**To:** design team
**Subject:** Kick-off, benchtop thermal evaporator

University and industrial labs ask us for a benchtop thermal evaporator: a machine that coats small samples with metal or carbon in vacuum, under a glass bell jar. We expect to sell 40 a year.

**Work.** It coats one 76.2 mm wafer, 0.38 mm thick, with at least 80% of the middle's film thickness at the edge. It also coats small samples from above while they turn at 10 rpm or more. Bought boats and baskets draw up to 180 A. Vapour must be cut off within 0.5 s. Chamber pressure must fall below 1e-5 mbar, and a run must fit in an hour. Pump oil must stay off the samples.

**Place.** Closed, it may take 950 × 800 mm of bench and 1200 mm of height. Open, it may reach 1600 mm high and 400 mm past its left wall. The bench carries 200 kg. Rooms reach 25 °C.

**Services.** 208 V single phase, 50 or 60 Hz, from a 20 A L6-20 connection; air at 5 bar and process gas in 1/4 inch tube. There is no cooling water. Labs have liquid nitrogen; if we use it, one fill must last three hours. Customers' own feedthroughs fit 19 mm holes, so leave at least one free.

**Handling and safety.** One person opens and closes the chamber, with at most 150 N upward and 80 N downward. The glass must stay wherever it is let go and must not strike the fixtures. Open, it leaves 400 mm clear above the chamber floor. People must be protected if the glass breaks, yet see the source. Opening the service door or pressing stop must cut the source. If power or air fails, the chamber must be shut off from the pumps.

**Maker.** We build vacuum instruments in small batches, with our own machining, sheet-metal and welding shops and a leak detector. Suppliers offer castings, forgings, mouldings, extrusions, printing, glass, windings and plating.

**Design reasoning**

### What vacuum and one hour ask for

A jar of 312 mm outside diameter presses on its seat with π/4 · 0.312² · 101 kPa = 7.7 kN. The chamber floor is a 16 mm plate of 304, Ø380. Taken as a plain disc on the jar's rim, it bows about 0.05 mm. Stiffness goes with the cube of thickness, so an 8 mm plate would bow 0.4 mm under the gasket.

The jar holds 28 litres. A 5.1 m³/h vane pump (1.4 L/s) brings it to 0.1 mbar in 28/1.4 · ln(10 000) = 3 minutes, before hose losses. The rest of the hour goes to high vacuum, coating and cooling.

### Pumps under the chamber, with the turbo on its side

The chamber stands on the left of a cabinet 786 mm wide, the instrument case on the right, and the pumps and source supply below. A vane pump beside the machine would take more bench.

A diffusion pump wants cooling and puts hot oil below the samples, so I choose a 65 L/s turbo pump. Under the port hang a ported spool, a gate valve and a nitrogen trap; the trap's floor ends 6 mm above the cabinet's. With the 149 mm turbo below the trap, the machine would grow from 1072 to at least 1221 mm, over the limit. It therefore lies beside the trap.

### Shutting off the pumps between runs

Without a valve the turbo would have to stop and the trap warm up for every sample. The gate valve sits above both, so they stay under vacuum while the jar is open. Its drive travels 80 mm, and over the last 10 mm sloped slots press the plate 1.4 mm down onto an FKM ring. At the guides' friction of about 0.3, that slope stays locked if air fails. A 0.4 litre reservoir closes the gate when the supply is lost.

The trap's pot holds π/4 · 116² · 48 mm³ = 0.51 litre. At an estimated 5 W, 0.51 · 161 kJ/5 W gives 4.5 hours.

### A jar that stays where it is let go

Jar, guard and carriage weigh about 117 N. A counterweight adds 12 kg and a rope whose failure drops the glass; a motor can press on a hand. I choose a hand lift on a hardened Ø25 post with a brake that is always on.

Four 2 mm steel plates hang round the post and are loaded 17 mm off its axis. They lock from a friction of 2/(2 · 17) = 0.06, which even an oiled post exceeds. A push down on the handles brings a screw against the plates' other side and levels them, so the jar sinks only while it is pushed.

The jar's axis is 238 mm from the post. A plain bushing 58 mm long would jam at a friction of 58/(2 · 238) = 0.12. Two rows of needle rollers, 47 mm apart, carry the moment instead: up to 117 · 0.238 = 28 N m from the weight, and 62 · 0.337 = 21 N m more if one hand pushes on the outer handle. Together that is 49/0.047 = 1040 N on a roller rated at 1290 N at rest.

A notch in the carriage follows a guide rod. The jar can swing aside only after rising 499 mm, when it is 166 mm above the tallest fixture.

The guard is a perforated stainless wall. Four nylon shoes reach under a bead moulded on the glass, so the jar does not hang by friction.

### 200 A from a 20 A outlet

I size the source for 200 A at 10 V. Control on the secondary would have to switch 200 A; on the primary, a thyristor handles 200 · 7/143 = 9.8 A. The secondary is two copper foils of 80 × 0.5 mm, so it runs at 200/80 = 2.5 A/mm². The 70 mm² cables run at 2.9 A/mm². With 3.2 A for the vane pump and 1.4 A for electronics, the machine draws 14.4 A.

### Boat, wafer and shutter

The wafer faces down, 159 mm above the boat. Its edge receives (159²/(159² + 38²))² = 89% of the middle's film. At 100 mm this falls to 76%, which fails. The arm's inner hole centres the platen over the boat; an outer hole serves for oblique coating.

For coating from above, the platen moves to a spindle on the jar's axis, driven by a 20 rpm gearmotor. The source bars slide up their posts and carry a basket.

The shutter swings 48°. An air vane actuator at 200°/s takes 0.24 s, and a pin in a slotted bracket sets both ends of the swing.

### Making forty a year

Forty machines do not repay press tools or castings. Cabinet, door and rack case are mostly DC01 sheet of 1.5 and 2 mm, laser cut or turret punched, folded, welded and powder coated. This asks for plain bends and shapes that lie flat.

Vacuum vessels are 304 tube, plate and turned flanges, TIG welded and leak tested. Gate housing and seat plate are milled from 6061 plate, which saves welding a flat box. Source posts and bars are copper; the shutter's and stage's bearings are aluminium bronze.

The guard's lid and the funnel are spun over simple formers. Only the jar, with its bead, and its L-shaped gasket need moulds. The jar's shoes are printed in PA12.

### What we buy

We buy the pumps, gauges, gate cylinder, solenoid and needle valves, thickness monitor, thyristor, controller, safety relay, touchscreen, torque hinges, clamps, seals and hoses. Making these would add risk and no function.

### Order of assembly

The cabinet is welded and coated first, then takes the lift post, vane pump and transformer. The baseplate is fitted with its feedthroughs and drives on the bench and screwed down. Spool, gate valve, trap and turbo follow from the top down, then controls and fill line. Fixtures go in before the jar and guard are lowered over the post. Rack case, wiring, door and rear panel close the job.

### Check against the brief

- **Closed size:** met, about 852 × 700 × 1072 mm of the 950 × 800 × 1200 mm allowed.
- **Open size:** met, 1416 mm high (limit 1600) and 354 mm past the left wall (limit 400).
- **Mass:** met on paper. The program's estimate is 145 kg without oil; adding up the pieces and wire gives about 165 kg, and the bench carries 200 kg. To be weighed.
- **Wafer edge:** met by calculation, 89% against 80%, in the inner hole only.
- **Turning samples:** met, 20 rpm against 10. The raised bars are at most 69 mm above the sample, so this set-up suits small samples, not whole wafers. The bars also take carbon cord; coating with carbon is to be tested.
- **Source current:** 200 A by the sizes; the narrowest copper, the 8 mm neck of the electrodes' M10 studs, carries 200/50 = 4 A/mm², and its heating without water is to be tested. The secondary has no lower tap, so low-voltage boats run with the thyristor far turned down; whether it then holds the current steady is to be tested.
- **Vapour cut-off:** 0.24 s of swing at the actuator's rated speed; the air valve's delay comes on top, so the total is to be tested.
- **Pressure and one-hour run:** to be tested. The gate's rod runs through greased O-rings, not a bellows, and needs new grease yearly.
- **Oil:** to be tested. The trap guards the turbo path, but the roughing line bypasses it and must shut at 0.1 mbar.
- **Mains:** current met, 14.4 A from a 20 A connection. The transformer is wound for 50 Hz and so serves 60 Hz too; the vane pump is drawn at its 60 Hz speed, and its maker must confirm 208 V at 50 Hz.
- **Air, gas and free feedthroughs:** met, with 1/4 inch unions and two plugged 19 mm holes.
- **Nitrogen fill:** 4.5 hours estimated, to be tested.
- **Room at 25 °C without water:** 600 W in 120 m³/h of air gives about 15 K of rise; to be tested. The source's 200 · 10 = 2000 W in the chamber come on top; how long baseplate and seals bear them is to be worked out.
- **Handle forces:** estimated at 122 N up and 29 to 62 N down, to be tested. The downward force depends on a lightly oiled post. A gasket that sticks with 135 N would take the first pull to 122 + 135 = 257 N, past the 150 N allowed. A loose 4:1 lever of 8 mm steel therefore comes in the box. Its tip goes under the guard's band, its heel stands on the baseplate's rim 20 mm behind the tip, and its grip, cranked up clear of the deck, is 80 mm behind the heel. It breaks the gasket loose with 257/4 = 64 N downward. Lifting at the band loads the rollers with 257 · 0.167 = 43 N m, less than the 49 N m above.
- **Holding, and clearing the fixtures:** holding is to be tested, as the brake may creep; clearing is missed. Only about 4 mm separates the source bars from the glass, and a side push bends the 12 mm guide rod: 30 N on the outer handle put 30 · 337/31 = 326 N on it. Even clamped at both ends it would bend 1.5 mm with the jar 90 mm up. That moves the jar 1.5 · 238/31 = 11.5 mm, about half of it toward the bars. The rod must become thicker and stand farther from the post, sized so that a hand pushing sideways on the outer handle cannot use up that gap; foot, carriage and cap grow with it. The foot ends 8 mm from the deck's left edge, so most of the stiffness must come from thickness. The rod's diameter, its grip in the foot and the post's own bending are to be worked out together.
- **Clear height:** met, 498 mm against 400 mm, with the jar parked aside.
- **Broken glass:** the view is met through a 63% open wall; containment is to be tested, at the 16 mm gap under the guard's band and above all at the lid, whose 180 mm hole would let glass out upward. A disc of the wall's perforated sheet covers it, on 5 mm spacers: with the guard pushed home, the lid's top is only 7.5 mm above the glass, and a jar blown 2% large stands 9 mm taller, so it would strike a disc laid flat on the lid. On the spacers, 7.5 + 5 - 9 = 3.5 mm remain.
- **Door and stop:** met through a two-channel safety relay. The screwed rear panel has no switch, and the parts ahead of the main contactor stay live until the isolator is off; the inlet and the isolator's supply side stay live until the plug is pulled. Every 208 V terminal within reach of either opening is therefore finger-proof: isolator, breakers, contactors, power supply and thyristor are bought so, the inlet has a rear terminal cover, and vane pump and monitor have shrouded plugs.
- **Loss of power or air:** to be tested. Springs shut the small valves and stored air shuts the gate, but it presses the plate on its ring with about 640 N, where a full squeeze takes 700 N. The reservoir must grow until its air gives those 700 N, to a size still to be worked out; that the gate is then tight on stored air is to be proved on the first machine.

I have yet to draw the stiffer guide, the loose lever and the larger reservoir into the model that follows. Without them the machine is not released.

design.py (build123d, millimetres) builds the pieces and their assembly, and ends with product, the parts list, where each made piece names the folder of its shop programs. Its other words: bodies: what moves as one, the first standing still; joins: how the copies of a body hold; joints: a tree, each at 0 in the pose drawn; stops: copies that meet at the end of a range; followers: pushed along until they touch; springs: their two ends; order: each copy with the way it comes from, and how far; show: about six seconds of the product at work; carries: the load of its use; yearly: how many are made in a year; spec: the ratings, loads, sizes and flows of such a product; turn: leaves its place by turning; drives: what moves each axis; tools: tool points with their payload; harnesses: wires and cables with their ends, holds and runs, cut to length. Part 1 of 9:

FILE: design.py
"""Benchtop thermal evaporator: a guarded bell jar on a hand lift, over a cabinet that holds the pumps and the source supply."""
import math
from functools import cache
from itertools import combinations

from build123d import *


# Cabinet: x = 0 is its middle, y = 0 the front of the rack case
WIDTH, TOE, BACK = 786, -149, 486
FOOT_H, CABINET_H, PLINTH_H, SLOPE = 30, 383, 49, 22
WALL, SKIN = 2, 1.5  # sheet of the cabinet, and of door, rack case and covers
DECK, KNEE, FLOOR = FOOT_H + CABINET_H, FOOT_H + PLINTH_H, FOOT_H + WALL
FRONT_WINDOW_W, FRONT_WINDOW_R, FRONT_WINDOW_S = 720, 30, (50, 335)  # opening behind the door, up the slope from the knee
REAR_WINDOW, REAR_WINDOW_R, REAR_Z, REAR_LAP = (500, 304), 10, 222, 22  # service opening
FAN_BORE, GRILLE_WIRE, GRILLE_PITCH, GRILLE_RINGS, GRILLE_EYE = 115, 1.6, 7, 9, (9, 2)  # the fan's wire guards; eye: across, thick
FOOT_X, FOOT_YS, FOOT_D = 340, (-96, 446), 30
SKID_X, SKID_Y, SKID_W, SKID_L, SKID_R = 385, 176, 45, 496, 2
SKID_SCREW_X, SKID_SCREW_SPAN, SKID_PILOT = 377, 260, (3.2, 25)
RIB_YS, RIB_L, RIB_W, RIB_H = (214, 335), 700, 34, 18  # channels under the floor
LOUVRE_L, LOUVRE_W, LOUVRE_H, LOUVRE_PITCH, LOUVRES = 85, 20, 6, 27.5, 4  # the hoods have the flat slopes of the punch's tool
LOUVRE_LEFT, LOUVRE_RIGHT = (52, 94), (412, 160)  # y, z of the lowest
ISOLATOR_AT, INLET_AT = (43, 275), (386, 107)  # y, z on the left wall
ISOLATOR_HOLE, ISOLATOR_GRID, INLET_HOLE, INLET_SPAN = 12, 36, 51, 62
FILL_HOLE, GROMMET_HOLE, BULKHEAD_HOLE, UNION_HOLE, GLAND_HOLE, TRIMMER_HOLE = 20, 40, 12.5, 18.5, 16.2, 10
KNOB_HUB_D, KNOB_HUB_HS, KNOB_GRIP, KNOB_GRIP_H = 46, (9.2, 17), (15, 42), 36  # the isolator's handle
HASP_H, HASP_T, HASP_EYE, HASP_BUTTON = 51, 5, (26, 8), 8

# Door: s runs up the slope from the knee, n out of the cabinet's front
DOOR_N, DOOR_GAP, DOOR_DROP, DOOR_TOP_R, DOOR_LOW_R = 54, 2, 4, 14, 8
PIVOT, DOOR_SWING = 10, 95  # s and n of the concealed hinge
STAY_X, STAY_T, STAY_R, LUG_T, LUG_HOLE, HINGE_PLAY = 265, 6, (58, 70), 6, 6.1, 0.6
GUSSET_X, GUSSET_FOOT, GUSSET_TIP = 273, 63, 10
DOOR_SEAL, DOOR_SEAL_T, DOOR_SEAL_S = (WIDTH - 2 * WALL, 8), 3, 353
GUTTER_L, GUTTER_S, GUTTER_FOOT, GUTTER_N = 776, 337, 10, 16
STAY_RIB_L, STAY_RIB_HS = 312, (22, 8)  # from the pin; deep at its root and at its end
TORQUE_BARREL, TORQUE_FLAG_T, TORQUE_SCREW_XS, KNURL = (12, 28), 3, (14, 25), (18, 0.4)  # barrel: across, long; knurl: teeth, groove
LUG_X, LUG_FOOT, KNUCKLE, STAY_HOOK = STAY_X + STAY_T / 2 + HINGE_PLAY, 31, 6, (30, 10)  # knuckle: pin to edge; hook: its tip from the pin, thick
SCREEN_S, SCREEN_BEZEL, SCREEN_GLASS = 166, (204, 156), (118, 92)
SCREEN_CUTOUT, SCREEN_CLAMP, SCREEN_CLAMP_T, SCREEN_CLAMP_X = (190, 142), (22, 12), 8, 60
SCREEN_CLAMP_N, JACK_X, JACK_L = 8, 7, 16  # from the door to a clamp's middle; its jack screws
NAMEPLATE_S, NAMEPLATE, NAMEPLATE_T = 290.5, (197, 34), 1.5
NAMEPLATE_BASE, NAMEPLATE_BASE_T = (204, 41), 3
LATCH_X, LATCH_S, LATCH_FACE = 291, 176.5, (22, 84)
LATCH_CUTOUT, LATCH_PIVOT, LATCH_GRIP, LATCH_SWING = (19.4, 80.4), (-32, -4), 24, 70
LATCH_HOOK, KEEPER_EDGE = (-5, 6, 12), 1  # toe, throat and heel of the hook, and the keeper's edge, from the pivot
KEEPER_T, KEEPER_NOSE, KEEPER_FOOT = 6, (20, 8), 29  # nose: wide, high
INTERLOCK_AT, INTERLOCK_HOLE, INTERLOCK_SPAN = (375, 290), 13, 28  # x, s of the door switch
BUTTON_X, STOP_S, START_S, BUTTON_HOLE, BUTTON_STROKE = 200, 216.5, 112.5, 22.3, 3

# Rack case: five half-width 2U bays
RACK_W, RACK_H, RACK_SILL, BAY, BAYS = 269, 470, 13, 88.9, 5
RACK_X = (WIDTH - RACK_W) / 2
RACK_FLANGE, RACK_SEAM, RACK_ANGLE, RACK_RAIL_L = 26, RACK_H - 12, (30, 5), BAY * BAYS + 10
RACK_BOLT_GRID, RACK_COVER = (RACK_W - 32, BACK - 120), (RACK_W - 5, RACK_H - 6)
RACK_SLOT, RACK_SLOT_PITCH, RACK_SLOTS, RACK_VENTS = (70, 5), 10, 5, (84, 320)  # four groups of slots in the back
PANEL, PANEL_T, FASCIA_T, PANEL_HOLES, RAIL_Y = (240, 88.1), 3, 1.8, (224, 76.2), 6
KEY_XS, KEY_ZS, DISPLAY_AT, LAMP_XS, LAMP_ZS = (20.5, 40.5, 60.5), (-4, -17.5), (40.5, 18.5), (-85, 0, 85), (13.5, 23.5)

# Chamber: angles from +x about the jar's axis, heights from the top of the baseplate
JAR_X, JAR_Y = -158, 197
PLATE_D, PLATE_T, PLATE_CHAMFER = 380, 16, 1
PLATE_BOLT_R, PLATE_BOLT_COUNT, PLATE_BOLT_A, DECK_HOLE = 177, 6, 10, 330
JAR_D, JAR_H = 312, 457
JAR_WALL, GASKET_SOLE, GASKET_GRIP = 7, 3, 0.8
BEAD, BEAD_HS, BEAD_R = 3.5, (28, 38), 3  # moulded on the jar behind the guard's band: proud, from the rim, edge
GASKET_D, GASKET_H = 322, 18
FILM_FROM, FILM_ARC, FILM_H, FILM_T = 228, 56, (70, 302), 0.3
RING_R, FEED_HOLE, FEED_HEAD, FEED_THREAD, FEED_L = 127, 19, 31, 18, 30  # 3/4 inch feedthrough holes on a 10 inch circle
SOURCE_AS, SPARE_POST_A, STUD_A, PLUG_AS, GAS_A, CRYSTAL_A, SHUTTER_A = (33, 13), 207, 189, (152, 170), 245, 263, 101
FEED_SEAL, ELECTRODE_SEAL, FITTING_SEAL, SEAL_SQUEEZE = (22, 2.5), (14, 2.5), (11, 1.5), 0.24  # O-rings: bore, cord
VENT_D = 1.5  # lets the air out of blind holes in the vacuum
INSULATOR_T, ELECTRODE_TOP, STUD_TOP, PLUG_HEAD = 4, 10, 38, 7
ELECTRODE_D, ELECTRODE_LOW, INSULATOR_BORE, INSULATING_WASHER_D = 12, -56, 12.1, 30
LUG_H, LUG_WAYS = -42, (60, 66)  # the cable lugs under the source electrodes
POST_D, POST_BORE, POST_TOP = 14, 14.03, 170
BAR, BAR_H, BAR_TAIL, BAR_TIP, BAR_STEP, BAR_SEAT, BAR_WAYS = 25, 81, 14, 154, 76, 13, (202, 213)
POST_CHAMFER = 0.8
BAR_SLIT, BAR_BOLT_X, BAR_BOLT_HS, BAR_BOLT_L, BAR_THREAD = 1, -10.5, (6, 19), 20, 8.2  # the split clamp behind the post
WING_XS, BOAT_X, BOAT_T = (91, 135), 115, 0.3
BOAT_L, BOAT_W, BOAT_BRIDGE, DIMPLE = 88, 9, (25, 4), (6, 2)  # bridge: long, high; dimple: across, deep
PORT_AT, PORT_D, SCREEN_RIM_D, SCREEN_SEAT = (49, -66), 96, 110, 1.5
SCREEN_RIM_T, SCREEN_LEDGE, SCREEN_SPIGOT, SCREEN_EYE, SCREEN_PITCH, SCREEN_TAB, SCREEN_TABS = 2, 3, 4, 3, 4, (8, 5), 6
SHIELD_D, SHIELD_H, SHIELD_T, SHIELD_SCREW_R, LOBE, LOBE_BLEND = 208, 58, 2, 82, (71, -47, 56), 25  # lobe: radius, angle, its own radius
LEGS, LEG_R, LEG_W = ((234, 125), (345, 113), (136, 125)), 101, 14  # angle, and radius of the hole under its foot
LEG_LIP, LEG_FOOT, LEG_TOE_R, LEG_SLOT, LEG_SLOT_R = 8, 35, 3, (21, 6.6), 120
SPINDLE_D, BUSH_SCREW_R = 20, 15
SPINDLE_TOP, SPINDLE_SKIRT, SPINDLE_SCREW_H, BUSH_FLANGE, BUSH_SLEEVE = SHIELD_H - 11, (24, 16), SHIELD_H - 22, (38, 4), (24, 16)
ROD_D, ROD_BORE, ROD_TOP, ROD_STUD, ARM, ARM_W, ARM_TAIL, STEM_D = 10, 10.1, 333, 9, 12, 16, 12, 6
SUBSTRATE_ARM_H, SUBSTRATE_ARM_L, PLATEN_X, PLATEN_H, PLATEN_D, PLATEN_T, PLATEN_STEM_L, CLIP_R = 272, 215, 143, 257, 96, 4, 60, 44.5
OVER_BOAT_X, STEM_SEAT = 99, 5.97  # the arm's second stem hole; the platen's, reamed for a press fit
PLATEN_HUB, CLIPS, CLIP, CLIP_REACH = (16, 13), 3, (13, 7), 3  # hub: across, high
WAFER_D, WAFER_T, WAFER_FLAT = 76.2, 0.38, 22.2  # 3 inch wafer
WAFER_POCKET, CLIP_T = (76.8, 0.2), 0.1  # the wafer stands proud, so that each clip presses on it with about 1 N
SPARE_ARM_H, SPARE_ARM_L, SPARE_ARM_WAY = 316, 60, 128
SENSOR_H, SENSOR_WAY, SENSOR_REACH, SENSOR_SLEW, SENSOR_TILT, LEAD_ENDS = 232, 30, 82, -30, -35, (70, -33)
SENSOR_BODY, SENSOR_GROOVE_X, SENSOR_SOCKET, SENSOR_ARM_L = (26, 20, 30), 10, (-19, -8), 66  # socket: along the arm
SHUTTER_D, SHUTTER_H, SHUTTER_REACH, SHUTTER_WAY, SHUTTER_SWING, SHUTTER_ROD_TOP = 76, 140, 135, 239, 48, 290
SHUTTER_HUB_D, SHUTTER_HUB_HS, SHUTTER_COLLAR_D, SENSOR_COLLAR_D, ROD_COLLAR_H = 12, (-3.5, 8), 16, 22, 10
SHUTTER_ARM_D, SHUTTER_ARM_L, SHUTTER_HUB_BORE, SENSOR_ARM_D = 4, SHUTTER_REACH + 10, 4.1, 5
GAS_HEAD, GAS_BORE, GAS_TUBE_D, GAS_TUBE_H, GAS_TUBE_REACH, GAS_TUBE_BEND, TUBE_WALL = 8, 5, 8, (20, 204), 30, 16, 1
FOIL, SHUTTER_T = 0.5, 1  # port screen and its tabs; shutter blade
ROTARY_HEAD, ROTARY_SOCKET, COUPLING_H, MOTOR_H, MOTOR_HOLES = 8, (12, 24), (-54.2, -30.2), -62, 28
ROTARY_D, ROTARY_MOUTH, SHAFT_FLAT, SHAFT_SEAL, SHAFT_SEAL_HS = 10, 11.4, (4.5, 9), (7, 2), (-2, -14)  # flat: from the axis, long
BRACKET_WEB, BRACKET_TAIL, BRACKET_W, COUPLING_D, COUPLING_SCREWS = 24, 15, 38, 20, (COUPLING_H[0] + 6, COUPLING_H[1] - 6)
SHAFT_HEAD_D, MOTOR_PILOT, STOP_PIN_D, STOP_PIN_L, STOP_PIN_ROOT = 16, 12, 4, 26, 4

# Guard and lift: heights from the deck
GUARD_D, GUARD_LOW, GUARD_H, BAND_H, BAND_T, LID_HOLE, LID_R = 338, 32, 454, 25, 1.5, 180, 3
LID_MESH_D, LID_MESH_SCREW_R, LID_SPACER = 216, 100, (4.5, 10, 5)  # spacer: bore, across, long
MESH_R, MESH_T, MESH_LAP = GUARD_D / 2 - BAND_T, 0.8, 8
MESH_PANELS, MESH_COLUMNS, MESH_ROWS, MESH_ROW, MESH_HOLE = 4, 30, 55, 7.3, 6.8  # 63% open
MESH_H, MESH_STEP = GUARD_H - 2 * (BAND_H - MESH_LAP), 360 / MESH_PANELS / MESH_COLUMNS
MESH_EDGE = (MESH_H - (MESH_ROWS - 1) * MESH_ROW) / 2
HANDLE_AS, HANDLE_ROWS, HANDLE_D, HANDLE_OUT, HANDLE_BEND, HANDLE_WASHER = (253, 340), (3, 17), 8, 28, 12, 1.6
HANDLE_SPAN = (HANDLE_ROWS[1] - HANDLE_ROWS[0]) * MESH_ROW
MESH_WASHER = (4.3, 12, 1)  # with its button head it stays outside the hoop's bore, clear of the glass
PAD_A, PADS_ROUND, BAND_SCREW_H, BAND_HOLE = 175, 4, 10, 6.6
SHOE_RS, SHOE_ARC, SHOE_HEEL, PAD_SCREW_R, PAD_SCREW_L = (157, 160.2), 12, (0.8, 1.5), 158, 12  # heel: proud, high; the screw's tip
PAD_T, PAD_HS, PAD_ARC = 1.5, (19.5, 25), 10  # heights from the jar's rim
HOOP_T, HOOP_HS, HOOP_SINK, LINER_T = 4, (2, BAND_H - MESH_LAP), 0.15, 0.25  # sink: the screw's head under the bore
LID_DOUBLER_ARC, LID_DOUBLER_T, LID_DOUBLER_HS = 40, 6, (MESH_LAP, BAND_H - BAND_T - LID_R)
LIFT_WAY, LIFT_REACH = 40, 238  # from the post to the jar's axis
SPINE_W, SPINE_T, SPINE_R = 38, 16, 1
LIFT_POST_D, LIFT_POST_TOP, CAP_SPAN, CAP_T = 25, 653, 47, 6
CAP_SINK, CAP_SCREW_X = 11.3, 6  # two A4-80 screws, so that the cap cannot turn
GUIDE_D, GUIDE_NOTCH, GUIDE_X, GUIDE_TOP = 12, 12.2, -31, 634
GUIDE_LOW, NOTCH_X = 1, GUIDE_X + 1  # room for the welded guide's errors, under the rod and behind it
KEEPER_PIN_D, KEEPER_PIN_L = 10, 50
KEEPER_PIN_X = GUIDE_X - (GUIDE_D + KEEPER_PIN_D) / 2
LIFT_FOOT_D, LIFT_FOOT_T, SOCKET_D, SOCKET_TOP = 90, 16, 37, 66
CARRIAGE_D, CARRIAGE_LOW, CARRIAGE_L, LEDGE_D, LEDGE_T = 45, 80, 65, 68, 10
LIFT_ARM_T, LIFT_ARM_ROOT, LIFT_ARM_SCREWS, LIFT_BOLT_R = 20, 21, (14, 42), 33
BUSHING_D, BUSHING_L, BUSHING_SEAT = 42, 58, (28, 3)  # long over both bushings; seat: bore, thick
BUSHING_RELIEF, BRAKE_FLOOR, BRAKE_ROOF, BRAKE_STEP = 25.5, 14, 27, (15, 1.5)  # step in the floor: from the axis, deep
BRAKE_PLATE, BRAKE_PLATES, BRAKE_TILT, BRAKE_SAG = (25.05, 41.4, 2), 4, 1.25, 2.5  # plate: bore, across, thick; sag under the jar's weight
BRAKE_A, BRAKE_R, BRAKE_SPRING_A, BRAKE_SPRING_HOLE = 45, 17, 12, 5.8
BRAKE_SPRING = {"wire": 1, "outer": 5.5, "active_coils": 18, "free_length": 34, "fitted_length": 27}  # 43 N, and 59 N with the jar hanging
RELEASE_L, RELEASE_HOLE = 12, 4.2  # the brake's release screw, and the hole for its key
ROLLER_D, ROLLER_CAGE, ROLLER_IN, ROLLER_WINDOW, ROLLER_PIN_L = 8, (3, 5, 7), 5.5, (7.2, 10), 18  # cage: bore, across, long; window: wide, deep
ROLLER_PIN_HOLE, ROLLER_PIN_SPOT = 2.98, 4
BUSHING_BORE = 41.95  # a press fit
CIRCLIP_T, CIRCLIP_GROOVE, BUSHING_LEAD = 1.75, (44.5, 1.85), 0.5  # DIN 472; groove: across, wide
POST_SCREW_H, POST_PLAY = 9, 0.04  # the post is h6 shafting as sold, so its play is in the bores
DOUBLER_XS, DOUBLER_YS, DOUBLER_T, DOUBLER_R, NEEDLE_ROOM = (2 * WALL - WIDTH / 2, 38), (-12, BACK - SKIN - WALL), 5, 6, 32
PARK_TURN, PARK_SEAT, PARK_RAMP_R = 90, 1, 3  # where the raised jar is parked; depth and run-out of the seat that keeps it there
BAR_CHAMFER, GROUND_PLAY = 0.8, 0.05  # the play is taken off the diameter of ground bars and of shafts
LIFT_STROKE, PARK_INNER = LIFT_POST_TOP - CARRIAGE_LOW - CARRIAGE_L, -GUIDE_X - GUIDE_D / 2 - 0.5
LIFT_SWING = round(180 - math.degrees(math.asin((LIFT_ARM_T + GUIDE_D) / 2 / -GUIDE_X)), 1)  # the arm meets the guide rod

# Nitrogen fill line and gas valve
FILL_X, FILL_Y, FILL_RISE, FILL_RUN, FILL_SKEW, FILL_BEND = 84, 140, 119, 310, 4, 36
FOAM_D, FOAM_END, FOAM_SEAM_A, COLLAR_D, COLLAR_H = 66, 337, -41, 50, 18
FOAM_TIE_HS, FOAM_TIE_RUN, FOAM_PINCH, STRAP_RUNS, STRAP_W, STRAP_T = (52, 80), 45, 2.5, (215, 275), 19, 1.5
FILL_PIPE_D, FILL_PIPE_BORE, POT_TUBE_D, SLEEVE_T, SLEEVE_GRIP = 16, 12, 12, 6, 0.4
COLLAR_SCREW_R, FUNNEL_D, FUNNEL_H, FUNNEL_T, FUNNEL_FOOT, FUNNEL_R = 18, 110, 110, 0.8, 22, 2
FUNNEL_LINE = [(FILL_PIPE_BORE / 2, FUNNEL_T / 2), (FUNNEL_FOOT / 2, FUNNEL_T / 2, FUNNEL_R), (FUNNEL_D / 2, FUNNEL_H)]
FUNNEL_SOCKET_D, FUNNEL_SOCKET_HS, FUNNEL_WELL, PIPE_SEAT = 25, (-10, 12), (14, -7), 8  # well: across, floor; seat: from the axis
NEEDLE_AT, NEEDLE_KNOB_D, NEEDLE_KNOB_HS, NEEDLE_FLUTES = (0, 33), 20, (8, 32), 18
NEEDLE_STEM, NEEDLE_PITCH, NEEDLE_TURNS, ORIFICE_D, NEEDLE_PORT_H, NEEDLE_SEAT_H = 6, 0.5, 8, 2.5, -19, -18
GAS_VALVE_PORT, GAS_LINE_D, GAS_LINE_WALL, GAS_LINE_BEND, FITTING_L = (24, 21), 6, 1.5, 15, 28  # port: from the axis, from the fitting

# Pumping stack under the port: ported spool, gate valve, cold trap, and the turbo pump lying beside it
KF = {16: (30, 17.2, 20, 16), 25: (40, 26.2, 28, 24)}  # ISO 2861: outside, recess, tube, bore
ISO = {63: (95, 70, 110), 100: (130, 102, 145)}  # ISO 1609: outside of the K flange, recess, bolt circle
SPOOL_CLAW_A, CLAW_GROOVE = 70, (5, 15)  # groove: under the K flange's outside diameter
WEB, KF_RIM, STUB_L, FLANGE_T, ISO_RECESS, CLAW_H = 3.9, 3, 40, 12, 4.5, 21
STACK_X, STACK_Y = JAR_X + PORT_AT[0], JAR_Y + PORT_AT[1]
SPOOL_D, SPOOL_WALL, SPOOL_L, SPOOL_FLOOR, SPOOL_NECK_L, SPOOL_NECK_DS = 110, 3, 72, 5, 50, (66, 76, 130)  # neck: bore, tube, ISO-F 63 flange
SPOOL_TOP = DECK - WEB
SPOOL_LOW = SPOOL_TOP - FLANGE_T - SPOOL_L
GATE_TOP, GATE_L, GATE_STROKE = SPOOL_LOW - SPOOL_NECK_L - WEB, 70, 80
TRAP_AT, TRAP_D, TRAP_L, TRAP_END_T, TRAP_NECK_D, TRAP_NECK_L = (-66, 156), 180, 112, 5, 70, 38
TRAP_FACE = GATE_TOP - GATE_L - WEB
TRAP_ROOF = TRAP_FACE - ISO_RECESS - TRAP_NECK_L
TRAP_LOW = TRAP_ROOF - TRAP_L
TURBO_Z, OUTLET_ROOT, TURBO_L, TURBO_PORT, TURBO_SOCKET_A = 108, 80, 149, (72, -118), 60  # root: from the trap's axis to its outlet's neck
SIDE_PORT_Z, SIDE_PORT_R, GAUGE_A, VENT_A = 355, 90, 36, 280
POT_D, POT_Z, POT_H, POT_TUBES_AT, FILL_DIP = 120, 70, 52, (46, 21), 40  # dip: how far the fill tube reaches into the pot
CHIMNEY_D, CHIMNEY_L, UNION_Z, UNION_L, UNION_STOP = 20, 66, 246, 40, 2  # stop: from the union's middle to each tube's end
NITROGEN_Z, BOIL_OFF_Z, BOIL_OFF_TAIL, TUBE_BEND, LAGGING_D, LAGGING_L = 378, 298, 18, 30, 40, 80  # tail: behind the back wall
FILL_PIPE_ENDS = (NITROGEN_Z + 10 - DECK, FILL_RUN - PIPE_SEAT)
ROUGH_PIPE_L, SWITCH_BRANCH, SWITCH_REACH = 160, 136, STUB_L + 7
FLANGED_UNITS = {"Vacuum gauge": (25, 60, 105), "Vent valve": (16, 34, 60), "Vacuum switch": (16, 34, 52),
                 "Foreline gauge": (16, 30, 52), "Mist filter": (25, 70, 85)}  # KF, across, long
PUMP_X, PUMP_Y, MOUNT_H, MOUNT_GRID = 285, 250, 20, (110, 250)
PUMP_INLET_H, PUMP_OUTLET, PUMP_AXIS_H, PUMP_FOOT_T = 205, (-120, 190), 85, 4
OIL_BOX_YS, MOTOR_YS, COWL_YS, STAGE_YS = (-205, -30), (35, 170), (185, 215), ((-65, 15), (-135, -85))  # along the pump's shaft
STATOR_D, VANE_ROTOR_D, PUMP_SHAFT_D = 56, 48, 16
DRAIN_H, DRAIN_ELBOW, DRAIN_BORE = 33, (16, 17, 10), 7  # elbow: square, to its barb's axis, to the hose
DRAIN_AT, DRAIN_SPOUT = (366, 56), 14  # x and z on the back
DRAIN_CORNER_X, DRAIN_LEVEL_Y, DRAIN_BEND = 374, 400, 50  # the hose's way round the oil box
ROUGH_HOSE_X, ROUGH_HOSE_SAG, ROUGH_HOSE_Y, ROUGH_HOSE_BEND = 0, (200, 465, 225), 410, 90  # the corners of its way
MANIFOLD, MANIFOLD_H, MANIFOLD_SEAT, BACKING_Z = 40, 78, 4, 320

# Roughing and backing valves: z runs from where the axes of their ports cross toward the cylinder
VALVE_REACH, VALVE_STROKE = {16: 40, 25: 50}, 10  # axis to face
VALVE_BODY, VALVE_BORE, VALVE_SEAT, VALVE_SOCKET, VALVE_GRID = 50, 40, -14, 3, 40
POPPET_D, POPPET_T, POPPET_STEM, POPPET_STUD, STEM_GUIDE, STEM_SEAL_Z = 33, 7, 10, 9, 15, 10
RETAINER_DS, RETAINER_T, RETAINER_LIP = (21.5, 24.6), 1.8, 0.3  # seal retainer: foot, lip
BONNET_T, SPIGOT_H, SPIGOT_PLAY, BREATHER_D = 5, 3, 0.1, 2
CYLINDER_D, CYLINDER_FOOT, CYLINDER_CAP, AIR_PORT_H, PISTON_Z, PISTON_T = 46, (67, 14), 4, 7.5, 41, 10  # foot: over its corners, high
BONNET_SEAL, POPPET_SEAL, PISTON_SEAL, SEAL_ROOM = (40, 2), (24, 2.5), (35, 3), 1.35  # room: a groove's width in cords
DOVETAIL_MOUTH, DOVETAIL_ANGLE = 0.88, 66  # in cords; degrees
VALVE_SPRING = {"wire": 3.2, "outer": 30, "active_coils": 4, "free_length": 49, "fitted_length": 36}  # 180 N shut, 320 N open
VALVE_BELLOWS = {"inner": 20, "outer": 30, "ply": 0.1, "folds": 50, "free_length": 24}  # 19 to 29 long: 147 MPa each way, 137 from the air
POPPET_BACK, CYLINDER_Z = VALVE_SEAT + POPPET_T, VALVE_BODY / 2 + BONNET_T
VALVE_BELLOWS_L = VALVE_BODY / 2 - SPIGOT_H - POPPET_BACK

# Gate valve: z = 0 is its upper face, y runs from the port toward the cylinder
GATE_BORE, GATE_PLAN, GATE_STEP, SEAT_PLATE_T = 63, (134, -67, 171, 8), (50, 10), 10  # plan: wide, from, to, corner; step: from, deep
GATE_ROOM, GATE_ROOM_H, GATE_PLAY = (94, -48, 147, 8.5), 26, 0.2
GATE_W, GATE_T, GATE_PIN_Y, GATE_PIN_H, GATE_GAP = 76, 14, 20, 9, 2
GATE_RAMP = (10, 1.4)  # the first travel, and the lift that it gives
CAM_RAIL_T, CAM_SLOT, CAM_BEARING, CROSSHEAD_T, ROD_END_T = 8, 13.1, (6, 8.2, 13, 5), 14, 4  # bearing: bore, inner ring, outside, wide
GLIDE_D, GLIDE_L, GLIDE_HOLE, GLIDE_PROUD, RAIL_GAP = 6.08, 4, 6, 0.5, 0.55  # gap: from a cam rail to roof, floor and wall
GLIDE_YS, GLIDE_MID_Y, GLIDE_SIDE_H, STOP_SLEEVE = (-26, -14, 14, 26), -5, 18, (5.94, 9, 11)  # sleeve: bore, across, long
GATE_SPRING_X, GATE_STOP_X, CROSSHEAD_ROW, GATE_BONNET_D, GATE_BONNET_T = 16, 25, 7, 53, 10
ROD_END_STUD, ROD_NECK, ROD_HEAD, T_SLOT_PLAY, T_SLOT_R = 11, (10, 10), (20, 4, 17), 0.2, 4.5  # neck: across, long; head: across, thick, flats
GLAND_SPIGOT, GLAND_LIP, GLAND_BORE, GLAND_VENT = 12, 12.5, 15, (7, 1)  # the bonnet's gland; vent: wide, deep
ROD_SEAL, ROD_BUSH_L, ROD_FLATS = (11.5, 2), 6, (10, 6)  # flats on the piston rod: across, long
GATE_PIN_SEAT, GATE_STOP_SEAT = 12.5, 8  # how far the pins are pressed in
HOUSING_EDGE, HOUSING_PITCH, HOUSING_ROWS = 8, 74, 4  # the seat plate's screws
GATE_CYLINDER, GATE_PISTON, GATE_GRID = (54, 125, 15), (40, 14, 12), 38  # square, long, end caps; across, thick, rod; ISO 21287
SEAT_SEAL, GATE_BONNET_SEAL, HOUSING_CORD = (66, 3), (24, 2), (0, 3)
GATE_SPRING = {"wire": 1, "outer": 8, "active_coils": 14, "free_length": 44, "fitted_length": 26}  # 15 N lifted, 33 N shut
GATE_FLOOR, CROSSHEAD_Y = -(GATE_L + GATE_ROOM_H) / 2, GATE_W / 2 + GATE_GAP
ROD_TIP_Y, GATE_BACK = CROSSHEAD_Y + CROSSHEAD_T + ROD_END_T, GATE_PLAN[2]
GLAND_PITCH = ROD_BUSH_L + SEAL_ROOM * ROD_SEAL[1]

# Electrics on the floor
TRANSFORMER_AT, CORE_LEG, CORE_STACK, CORE_LIFT, CORE_CLAMP_T, TAB_T = (90, 370), 60, 80, 5, 3, 4  # EI 180 core
FORMER, PRIMARY, BARRIER, COIL_MARGIN = (0.1, 2.5), (2.5, 12), (12, 13), 4  # build, from the core's middle leg; creepage at the ends
COIL_SCREEN, FOIL_MARGIN, SCREEN_WRAP, SECONDARY = (13, 13.4), 0.5, (13.4, 14), (14, 26)
MAINS_VOLTS, MAINS_HZ, SOURCE_AMPS, PRIMARY_TURNS, SECONDARY_TURNS = 208, 50, 200, 143, 7  # wound for 50 Hz, so that it serves on 50 and 60
TAB_W, TAB_L, TAB_Y, TAB_LOW, TAB_EYE = 25, 130, 17, 45, 116
TERMINAL_BOARD, TERMINAL_BOARD_T, TERMINAL_SPACER_L = (170, 24), SECONDARY[1] - SECONDARY[0], SECONDARY[0] + TAB_T - CORE_CLAMP_T
CORE_CLAMP_W, CORE_CLAMP_FOOT, CORE_CLAMP_EYE = 26, 34, 22
TRANSDUCER_BODY, TRANSDUCER_WINDOW, TRANSDUCER_FOOT, TRANSDUCER_SCREWS = (44, 25), 24, (20, 49, 3), (28, 42)  # square, high; wide, reach, thick
SHELF_H, SHELF_L, SHELF_W, SHELF_X, SHELF_SCREW_SPAN = 90, 22, 32, -50, 16  # the transducer's bracket, from the terminal board's middle
CONTROL_AT, CONTROL_PLATE, CONTROL_NOTCH, CONTROL_LIFT, RAIL_L = (-47, -32), (540, 190), (57, 50), 6, 530
DUCT_W, DUCT_H, DUCT_WALL, DUCT_ROW, DUCT_SLOTS, DUCT_GATE = 25, 60, 1.5, 80, (5, 12.5), 16  # slots: wide, pitch
DUCT_SPANS, DUCT_OUTLET = {"front": (-213, 265), "rear": (-265, 265)}, (194, 24)  # outlet: place, wide
RAIL_X = 30  # the rail's middle from the plate's: the main breaker's wires keep 25 from the left door stay
THYRISTOR_AT, TURBO_DRIVE_AT, PILOT_AT, BOARD_AT = (-95, 390), (-305, 134), (-280, 280), (-225, 438, 85)
OSCILLATOR_AT, GLAND_AT, PLATE_EARTH_AT = (-272, 32), (240, 27), (140, 120)  # x, y; x, s; radius, angle
RESERVOIR_AT, RESERVOIR_D, RESERVOIR_H = (-210, 120), 70, 125
BOARD, BOARD_T, BOARD_R, BOARD_HOLES = (80, 60), 1.6, 2, (70, 50)
BOARD_TERMINALS, BOARD_TERMINAL_ROW = {"J2": -20, "J1": 0, "J3": 20}, -24
TRIMMER_SCREWS, STANDOFF_L = {"RV1": (-28.5, 8), "RV2": (-16, 8)}, 10  # span and zero
BOARD_BRACKET, BOARD_BRACKET_HOLES = (66, 96, 32), (40, 22)  # wide, high, foot; apart, from the upright
FAN_AT, FAN_HOLES, FAN_T, GROMMET_AT = (-170, 190), 105, 38, (190, 330)
SERVICE_PORTS = ((-325, 240), (345, 380))  # air and gas; x, z on the back
HOSE_X, HOSE_BORE, HOSE_D, HOSE_BEND, BARB_L, HOSE_CLIP, FILTER_OUTLET = 335, 12, 17, 70, 16, (7, 0.6), (55, -55, -70)
SERVICE_TUBE, PILOT_TUBE, RING_T, LUG_PALM, LUG_REACH, STUD_FLANGE, TIE_MOUNT = 6.35, 4, 1, 3, 42, 1.5, (19, 5)

# Standard fasteners
PITCH = {3: 0.5, 4: 0.7, 5: 0.8, 6: 1, 8: 1.25, 10: 1.5, 12: 1.75}
TAP_DRILL = {3: 2.5, 4: 3.3, 5: 4.2, 6: 5, 8: 6.8, 10: 8.5}
CLEARANCE, COUNTERBORE = {3: 3.4, 4: 4.5, 5: 5.5, 6: 6.6, 8: 9}, {5: 10, 6: 11, 8: 15}  # ISO 273 medium; DIN 974
DRILL_POINT, TAP_RUN_OUT, REAM_STOCK, REAM_RUN_OUT = 140, 2, 0.2, 1  # degrees; pitches; on the diameter; below the reamer
CAP_HEAD = {3: (5.5, 2.5), 4: (7, 3), 5: (8.5, 4), 6: (10, 5), 8: (13, 6)}  # across, key
PAN_HEAD = {3: (5.6, 2.4), 4: (8, 3.1), 5: (9.5, 3.7)}  # across, high
BUTTON_HEAD, SUNK_HEAD = {4: (7.6, 2.2, 2.5), 6: (10.5, 3.3, 4)}, {5: 11.2, 6: 13.4}  # across, high, key; across
NUT = {3: (5.5, 2.4), 4: (7, 3.2), 5: (8, 4.7), 6: (10, 5.2), 8: (13, 6.8), 10: (16, 8.4), 12: (18, 6), 16: (22, 5), 18: (27, 9)}  # flats, high; thin from M12
LOCK_NUT_H = {6: 7, 8: 9.2}
LOOSE_M6 = 7  # ISO 273 coarse, for stacks and welded plates
PIN_HOLE, STOP_PIN_HOLE = 5.98, 3.98  # reamed for pressed pins
WASHER = {4: (4.3, 9, 0.8), 6: (6.4, 12, 1.6), 8: (8.4, 16, 1.6)}  # bore, across, thick
CLINCH = {4: (7.9, 2, 5.4), 5: (8.7, 2, 6.4), 6: (11, 4, 8.7)}  # across, high, shank

X, Y, Z = Vector(1, 0, 0), Vector(0, 1, 0), Vector(0, 0, 1)
HERE, CUT = (Location(),), Mode.SUBTRACT
STANDING = (Align.CENTER, Align.CENTER, Align.MIN)
FLIP, ALONG_X, AGAINST_X, ALONG_Y = Rot(180, 0, 0), Rot(0, 90, 0), Rot(0, -90, 0), Rot(-90, 0, 0)


# ---------------------------------------------------------------- places

def facing(at, way, across=None):
    """The place at a point whose z axis points that way."""
    return Plane(origin=at, x_dir=across, z_dir=way).location


def spun(angle):
    return Rot(0, 0, angle)


def up(z):
    return Pos(0, 0, z)


def polar(r, angle, z=0):
    return spun(angle) * Pos(r, 0, z)


def circle_of(r, count, first=0, z=0):
    return [polar(r, first + 360 * k / count, z) for k in range(count)]


def column_of(pitch, count):
    return [Pos(0, pitch * (k - (count - 1) / 2)) for k in range(count)]


def corners(w, h, z=0):
    return [Pos(i * w / 2, j * h / 2, z) for j in (-1, 1) for i in (-1, 1)]


def pair(x, y=0, z=0):
    return [Pos(-x, -y, z), Pos(x, y, z)]


def chain(*links):
    """Every product of the places given; each link is one place or a list of them."""
    places = HERE
    for link in links:
        places = [a * b for a in places for b in (link if isinstance(link, (list, tuple)) else [link])]
    return places


def axis_of(place):
    return Plane(place).z_dir


def heading(place, angle):
    """The same point, upright, with its x axis at that angle."""
    return Pos(place.position) * spun(angle)


def bearing(a, b):
    return math.degrees(math.atan2(b.Y - a.Y, b.X - a.X))


def slope_y(z, n=0):
    """y of the plane n in front of the cabinet's slope, at height z."""
    return TOE + (z - KNEE) * math.tan(math.radians(SLOPE)) - n / math.cos(math.radians(SLOPE))


def slope_yz(s, n):
    point = (FRONT * Pos(0, s, n)).position
    return point.Y, point.Z


# Cabinet and door
FRONT = Pos(0, TOE, KNEE) * Rot(90 - SLOPE, 0, 0)
DOOR_FACE = FRONT * up(DOOR_N)
HINGE = FRONT * Pos(0, PIVOT, PIVOT) * Plane.YZ.location
HINGE_SIDES, TORQUE_SCREWS = chain(HINGE, [up(0), FLIP]), [Pos(x, 0) for x in TORQUE_SCREW_XS]
TORQUE_HINGES = chain(HINGE_SIDES, up(LUG_X + LUG_T))
TOUCHSCREEN = DOOR_FACE * Pos(0, SCREEN_S)
SCREEN_CLAMPS = chain([spun(0), spun(180)], Pos(0, SCREEN_CUTOUT[1] / 2 - 0.2, -SKIN - SCREEN_CLAMP_N), pair(SCREEN_CLAMP_X), ALONG_Y)
JACKS = chain(pair(JACK_X, 0, SCREEN_CLAMP_T / 2), ALONG_Y)
LATCHES = chain(DOOR_FACE * Pos(0, LATCH_S), pair(LATCH_X))
STOP, START = DOOR_FACE * Pos(BUTTON_X, STOP_S), DOOR_FACE * Pos(BUTTON_X, START_S)
INTERLOCK = FRONT * Pos(*INTERLOCK_AT)
ISOLATOR, INLET = (facing((-WIDTH / 2, *at), -X, -Y) for at in (ISOLATOR_AT, INLET_AT))
ISOLATOR_HOLES, INLET_HOLES, INTERLOCK_HOLES = pair(ISOLATOR_GRID / 2, ISOLATOR_GRID / 2), pair(0, INLET_SPAN / 2), pair(0, INTERLOCK_SPAN / 2)
REAR = facing((0, BACK - SKIN, REAR_Z), Y, -X)
REAR_HOLES = [Pos(i * (REAR_WINDOW[0] + REAR_LAP) / 2, j * (REAR_WINDOW[1] + REAR_LAP) / 2) for j in (-1, 1) for i in (-1, 0, 1)]
FAN = Pos(-FAN_AT[0], FAN_AT[1] - REAR_Z)
FAN_GUARDS = chain(REAR * FAN, [up(SKIN), up(-FAN_T) * FLIP])
BULKHEADS = [facing((x, BACK - SKIN, z), Y, X) for x, z in SERVICE_PORTS]
GLAND, GROMMET = FRONT * Pos(*GLAND_AT), Pos(*GROMMET_AT, DECK)
FEET = [Pos(x, y, FOOT_H) for y in FOOT_YS for x in (-FOOT_X, FOOT_X)]
SKIDS = chain(Pos(0, SKID_Y, FOOT_H), circle_of(SKID_X, 2))
SKID_HOLES = chain(Pos(SKID_SCREW_X - SKID_X, 0), pair(0, SKID_SCREW_SPAN / 2))

# Rack case
RACK = Pos(RACK_X, 0, DECK)
RACK_BOLTS = chain(Pos(0, BACK / 2), corners(*RACK_BOLT_GRID))
BAY_PLACES = [facing((0, RAIL_Y, RACK_SILL + BAY * (k + 0.5)), -Y, X) for k in range(BAYS)]
RACK_RAIL_HOLES = [facing(((RACK_W - PANEL_HOLES[0]) / 2 - SKIN, 0, BAY * (k - (BAYS - 1) / 2) + j * PANEL_HOLES[1] / 2), -Y)
                   for k in range(BAYS) for j in (-1, 1)]
RACK_MID = RACK_SILL + BAY * BAYS / 2
RACK_REAR = facing((0, BACK - RAIL_Y, RACK_MID), Y, -X)
RACK_REAR_HOLES = corners(PANEL_HOLES[0], BAY * (BAYS - 1) + PANEL_HOLES[1])
KEYS = [Pos(i * x, z) for z in KEY_ZS for x in KEY_XS for i in (-1, 1)]
ARROW_KEYS = [Pos(0, z) for z in KEY_ZS]
DISPLAYS = chain(Pos(0, DISPLAY_AT[1]), pair(DISPLAY_AT[0]))
LAMPS = [Pos(x, z) for z in LAMP_ZS for x in LAMP_XS]

# Chamber, from the middle of the baseplate's top
PLATE = Pos(JAR_X, JAR_Y, DECK + PLATE_T)
PLATE_BOLTS = chain(circle_of(PLATE_BOLT_R, PLATE_BOLT_COUNT, PLATE_BOLT_A, -PLATE_T), FLIP)
ELECTRODES = [polar(RING_R, a) for a in (*SOURCE_AS, SPARE_POST_A, STUD_A)]
POST_LOW = ELECTRODE_TOP + NUT[10][1]
POST_THREAD = STUD_TOP - POST_LOW + 3
PLUGS = [polar(RING_R, a) for a in PLUG_AS]
GAS, CRYSTAL = polar(RING_R, GAS_A), polar(RING_R, CRYSTAL_A)
GAS_ENDS = [up(GAS_HEAD), up(-FEED_L) * FLIP]
ROTARIES = [polar(RING_R, SHUTTER_A), spun(bearing(Vector(PORT_AT), Vector()))]  # shutter, stage
FEEDTHROUGHS = [*ELECTRODES, *PLUGS, *ROTARIES, GAS, CRYSTAL]
STOP_PIN = polar(0, -SHUTTER_SWING / 2, COUPLING_SCREWS[0]) * ALONG_X
PORT = Pos(*PORT_AT)
SPOOL_CLAWS = chain(PORT, circle_of(ISO[100][2] / 2, 4, SPOOL_CLAW_A, -PLATE_T), Rot(0, 180, 0))
LEG_HOLES = [polar(r, a) for a, r in LEGS]
SHIELD_HOLES = [polar(SHIELD_SCREW_R, a) for a, r in LEGS]
BUSH_HOLES = pair(BUSH_SCREW_R)
PLATE_EARTH = polar(*PLATE_EARTH_AT, -PLATE_T) * FLIP
BARS = [heading(at, way) * up(BAR_H) for at, way in zip(ELECTRODES, BAR_WAYS)]
WING_HOLES = [Pos(x, 0) for x in WING_XS]
BAR_BOLTS = [facing((BAR_BOLT_X, -BAR / 2, z), -Y, Z) for z in BAR_BOLT_HS]
BOAT_ENDS = [(at * Pos(BOAT_X, 0, BAR_SEAT)).position for at in BARS]
BOAT = Pos((BOAT_ENDS[0] + BOAT_ENDS[1]) / 2) * spun(bearing(*BOAT_ENDS))
SHUTTER = heading(ROTARIES[0], SHUTTER_WAY) * up(SHUTTER_H)
SENSOR_ARM = heading(LEG_HOLES[0], SENSOR_WAY) * up(SENSOR_H)
SENSOR_AIM = spun(SENSOR_SLEW) * Rot(SENSOR_TILT, 0, 0)
SENSOR, SENSOR_LUG = SENSOR_ARM * Pos(SENSOR_REACH, 0) * SENSOR_AIM, SENSOR_AIM.inverse() * ALONG_X
SPARE_ARM = heading(LEG_HOLES[0], SPARE_ARM_WAY) * up(SPARE_ARM_H)
SUBSTRATE_ARM = LEG_HOLES[1] * spun(180) * up(SUBSTRATE_ARM_H)
PLATEN = SUBSTRATE_ARM * Pos(PLATEN_X, 0, PLATEN_H - SUBSTRATE_ARM_H)

# Guard, from the middle of its lower edge, and lift, from the post's foot with x toward the jar
GUARD = Pos(JAR_X, JAR_Y, DECK + GUARD_LOW)
SPINE_A = LIFT_WAY + 180
PADS = chain(circle_of(GUARD_D / 2, PADS_ROUND, PAD_A, BAND_SCREW_H), ALONG_X)
SPINE_HOLES = [polar(GUARD_D / 2, SPINE_A, z) * ALONG_X for z in (sum(HOOP_HS) / 2, GUARD_H - BAND_SCREW_H)]
HOOP_SCREW = SPINE_HOLES[0] * up(HOOP_SINK - BAND_T - HOOP_T) * FLIP
BAND_HOLES, LID_SCREW = [*PADS, SPINE_HOLES[0]], up(BAND_H - GUARD_H) * SPINE_HOLES[1]
LID_MESH_HOLES = circle_of(LID_MESH_SCREW_R, 6)
HANDLE_FEET = [polar(MESH_R, a, BAND_H - MESH_LAP + MESH_EDGE + row * MESH_ROW) * ALONG_X for a in HANDLE_AS for row in HANDLE_ROWS]
LIFT = Pos(JAR_X, JAR_Y, DECK) * polar(-LIFT_REACH, LIFT_WAY)
LIFT_BOLTS, CAP_SCREWS = circle_of(LIFT_BOLT_R, 4, 45), pair(CAP_SCREW_X)
DOUBLER = up(DECK - WALL - DOUBLER_T)
CARRIAGE, BUSHING_TOP = LIFT * up(CARRIAGE_LOW), BUSHING_SEAT[1] + BUSHING_L
BUSHING = CARRIAGE * up(BUSHING_SEAT[1])

LOWER_ROLLERS, UPPER_ROLLERS = (chain(circle_of((LIFT_POST_D + POST_PLAY + ROLLER_D) / 2, 4, z=z), ALONG_Y) for z in (ROLLER_IN, BUSHING_L - ROLLER_IN))
ROLLERS, BRAKE, BRAKE_TOP = LOWER_ROLLERS + UPPER_ROLLERS, spun(BRAKE_A), BRAKE_FLOOR + BRAKE_PLATES * BRAKE_PLATE[2]
BRAKE_SLOPE = math.tan(math.radians(BRAKE_TILT))
BRAKE_STACK = [BRAKE * up(BRAKE_FLOOR + BRAKE_STEP[0] * BRAKE_SLOPE + k * BRAKE_PLATE[2]) * Rot(0, BRAKE_TILT, 0) for k in range(BRAKE_PLATES)]
BRAKE_SPRINGS = [BRAKE * polar(BRAKE_R, a, BRAKE_TOP) for a in (-BRAKE_SPRING_A, BRAKE_SPRING_A)]
RELEASE, RELEASE_TIP = BRAKE * Pos(-BRAKE_R, 0), BRAKE_TOP + (BRAKE_STEP[0] + BRAKE_R) * BRAKE_SLOPE + BRAKE_SAG
SPINE_X = LIFT_REACH - GUARD_D / 2 - SPINE_T

# Nitrogen line, pumping stack and foreline; a port's place is the middle of its face, z outward
FILL = Pos(FILL_X, FILL_Y, DECK) * spun(FILL_SKEW)
COLLAR_HOLES = pair(0, COLLAR_SCREW_R)
FUNNEL = FILL * Pos(0, FILL_RUN, FILL_RISE)
FOAM_TIES = [*(up(z) * spun(100) for z in FOAM_TIE_HS), Pos(0, FOAM_TIE_RUN, FILL_RISE) * ALONG_Y * spun(130)]
FOAM_STRAPS = [Pos(0, y, FILL_RISE) * ALONG_Y * spun(130) for y in STRAP_RUNS]
NEEDLE = Pos(*NEEDLE_AT, DECK)
GAS_VALVE = facing((PLATE * GAS * GAS_ENDS[1] * up(FITTING_L)).position, -Z, X)
STACK = Pos(STACK_X, STACK_Y)
TRAP, TRAP_INLET = Pos(*TRAP_AT), STACK * up(TRAP_FACE)
TRAP_OUTLET = TRAP * facing((OUTLET_ROOT + TRAP_NECK_L + ISO_RECESS, 0, TURBO_Z), X, Z)
POT_TUBES = chain(Pos(POT_TUBES_AT[0], 0), pair(0, POT_TUBES_AT[1]))
FILL_TUBE, VENT_TUBE = chain(TRAP, POT_TUBES)
FILL_A = bearing(FILL_TUBE.position, FILL.position)
BOIL_OFF = facing((VENT_TUBE.position.X, BACK - SKIN, BOIL_OFF_Z), Y, X)
FILL_LINK, FILL_ELBOW = FILL_TUBE * spun(FILL_A - 90), Pos(FILL_X, FILL_Y, NITROGEN_Z) * spun(FILL_A)
FILL_LINK_RUN, BOIL_OFF_RUN = round((FILL_ELBOW.position - FILL_TUBE.position - NITROGEN_Z * Z).length) - 10, BACK - SKIN - VENT_TUBE.position.Y
GAUGE_PORT, VENT_PORT, ROUGH_ROOT = (STACK * polar(r, a, SIDE_PORT_Z) * ALONG_X
                                     for r, a in ((SIDE_PORT_R, GAUGE_A), (SIDE_PORT_R, VENT_A), (SIDE_PORT_R - STUB_L, 90)))
ROUGH_PORT = ROUGH_ROOT * up(ROUGH_PIPE_L + STUB_L)
SWITCH_PORT = facing((ROUGH_ROOT * up(SWITCH_BRANCH)).position + X * SWITCH_REACH, X, -Z)
ACROSS = up(WEB) * FLIP  # from a port to the face that is clamped to it
ROUGH_VALVE = facing((ROUGH_PORT * up(WEB + VALVE_REACH[25])).position, -X, -Y)
ROUGH_OUT = facing((ROUGH_VALVE * up(-VALVE_REACH[25])).position, X, -Z)
GATE, TURBO = STACK * up(GATE_TOP), TRAP_OUTLET * ACROSS
GATE_HOLES = circle_of(ISO[63][2] / 2, 4, 45)
GATE_AXIS = up(-GATE_L / 2) * ALONG_Y
GATE_SEAT, GATE_DRIVE = GATE * up(GATE_FLOOR), GATE * GATE_AXIS * up(GATE_BACK + GATE_BONNET_T)
GATE_PINS = chain(circle_of(GATE_W / 2, 2, z=GATE_PIN_H), pair(0, GATE_PIN_Y), ALONG_X)
GATE_SPRINGS = chain(Pos(0, CROSSHEAD_Y - GATE_SPRING["fitted_length"], GATE_T / 2), pair(GATE_SPRING_X), ALONG_Y)
GATE_STOPS = chain(Pos(0, -(GATE_W + STOP_SLEEVE[1]) / 2, GATE_FLOOR), pair(GATE_STOP_X))
CAM_RAILS, CROSSHEAD_ROWS = pair((GATE_ROOM[0] - CAM_RAIL_T) / 2 - RAIL_GAP), pair(0, CROSSHEAD_ROW)
CAM_ROLLERS = chain(GATE_SEAT, GATE_PINS, up(CAM_RAILS[1].position.X - (GATE_W + CAM_BEARING[3]) / 2))
EDGE_GLIDES = [*(facing((y, GATE_ROOM_H - RAIL_GAP, 0), Y) for y in GLIDE_YS), facing((GLIDE_MID_Y, RAIL_GAP, 0), -Y)]
SIDE_GLIDES = [facing((GLIDE_MID_Y, GLIDE_SIDE_H, side * CAM_RAIL_T / 2), side * Z) for side in (-1, 1)]
GLAND_STAGES = [GATE_DRIVE * FLIP * up(k * GLAND_PITCH) for k in range(2)]
GATE_TIES = corners(GATE_GRID, GATE_GRID)
HOUSING_HOLES = chain([Pos(0, GATE_PLAN[1] + HOUSING_EDGE + HOUSING_PITCH * k) for k in range(HOUSING_ROWS)],
                      pair(GATE_PLAN[0] / 2 - HOUSING_EDGE, 0, SEAT_PLATE_T - GATE_L), FLIP)
TRAP_CLAWS, TURBO_CLAWS = chain(GATE * up(-GATE_L), GATE_HOLES, Rot(0, 180, 0)), chain(TRAP_OUTLET, GATE_HOLES, spun(180))
TURBO_OUT = facing((TURBO_PORT[0], 0, TURBO_PORT[1]), X, Z)
BACKING_VALVE = TURBO * TURBO_OUT * up(WEB + VALVE_REACH[16])
BACKING_OUT = facing(BACKING_VALVE.position - X * VALVE_REACH[16], -X, -Y)
ANGLE_VALVES, VALVE_WAYS, VALVE_HOLES = [ROUGH_VALVE, BACKING_VALVE], [FLIP, ALONG_X], corners(VALVE_GRID, VALVE_GRID)
AIR_PORT = facing((0, -VALVE_BODY / 2, AIR_PORT_H), -Y, X)
PUMP = Pos(PUMP_X, PUMP_Y, FLOOR + MOUNT_H)
MOUNTS = chain(Pos(PUMP_X, PUMP_Y, FLOOR), corners(*MOUNT_GRID))
PUMP_IN, PUMP_OUT, PUMP_AXIS = up(PUMP_INLET_H), Pos(0, *PUMP_OUTLET), up(PUMP_AXIS_H) * ALONG_Y
FORELINE = PUMP * PUMP_IN * up(WEB + STUB_L - MANIFOLD_SEAT)
FORELINE_REACH = MANIFOLD / 2 + STUB_L - MANIFOLD_SEAT
FORELINE_ROUGH = facing((PUMP_X, PUMP_Y + FORELINE_REACH, SIDE_PORT_Z), Y, -Z)
FORELINE_BACKING = facing((PUMP_X - FORELINE_REACH, PUMP_Y, BACKING_Z), -X, -Z)
FORELINE_GAUGE = facing((PUMP_X, PUMP_Y - FORELINE_REACH, SIDE_PORT_Z), -Y, -Z)
KF25_JOINTS = [GAUGE_PORT, ROUGH_PORT, ROUGH_OUT, FORELINE_ROUGH, PUMP * PUMP_IN, PUMP * PUMP_OUT]
KF16_JOINTS = [VENT_PORT, SWITCH_PORT, TURBO * TURBO_OUT, BACKING_OUT, FORELINE_BACKING, FORELINE_GAUGE]
FILTER_NIPPLE = polar(*FILTER_OUTLET) * ALONG_X
HOSE_START = PUMP * PUMP_OUT * ACROSS * FILTER_NIPPLE
HOSE_UNION = facing((HOSE_X, BACK - SKIN, HOSE_START.position.Z), Y, X)
UNION_BARB = up(-16 - BARB_L) * FLIP
PUMP_DRAIN = facing((0, OIL_BOX_YS[0], DRAIN_H), -Y, X)
DRAIN_START = PUMP * PUMP_DRAIN * Pos(DRAIN_ELBOW[2] + BARB_L, 0, DRAIN_ELBOW[1]) * ALONG_X
DRAIN_UNION = facing((DRAIN_AT[0], BACK - SKIN, DRAIN_AT[1]), Y, X)

# Electrics
TRANSFORMER, CONTROL, THYRISTOR, TURBO_DRIVE, PILOT = (Pos(*at, FLOOR) for at in (TRANSFORMER_AT, CONTROL_AT, THYRISTOR_AT, TURBO_DRIVE_AT, PILOT_AT))
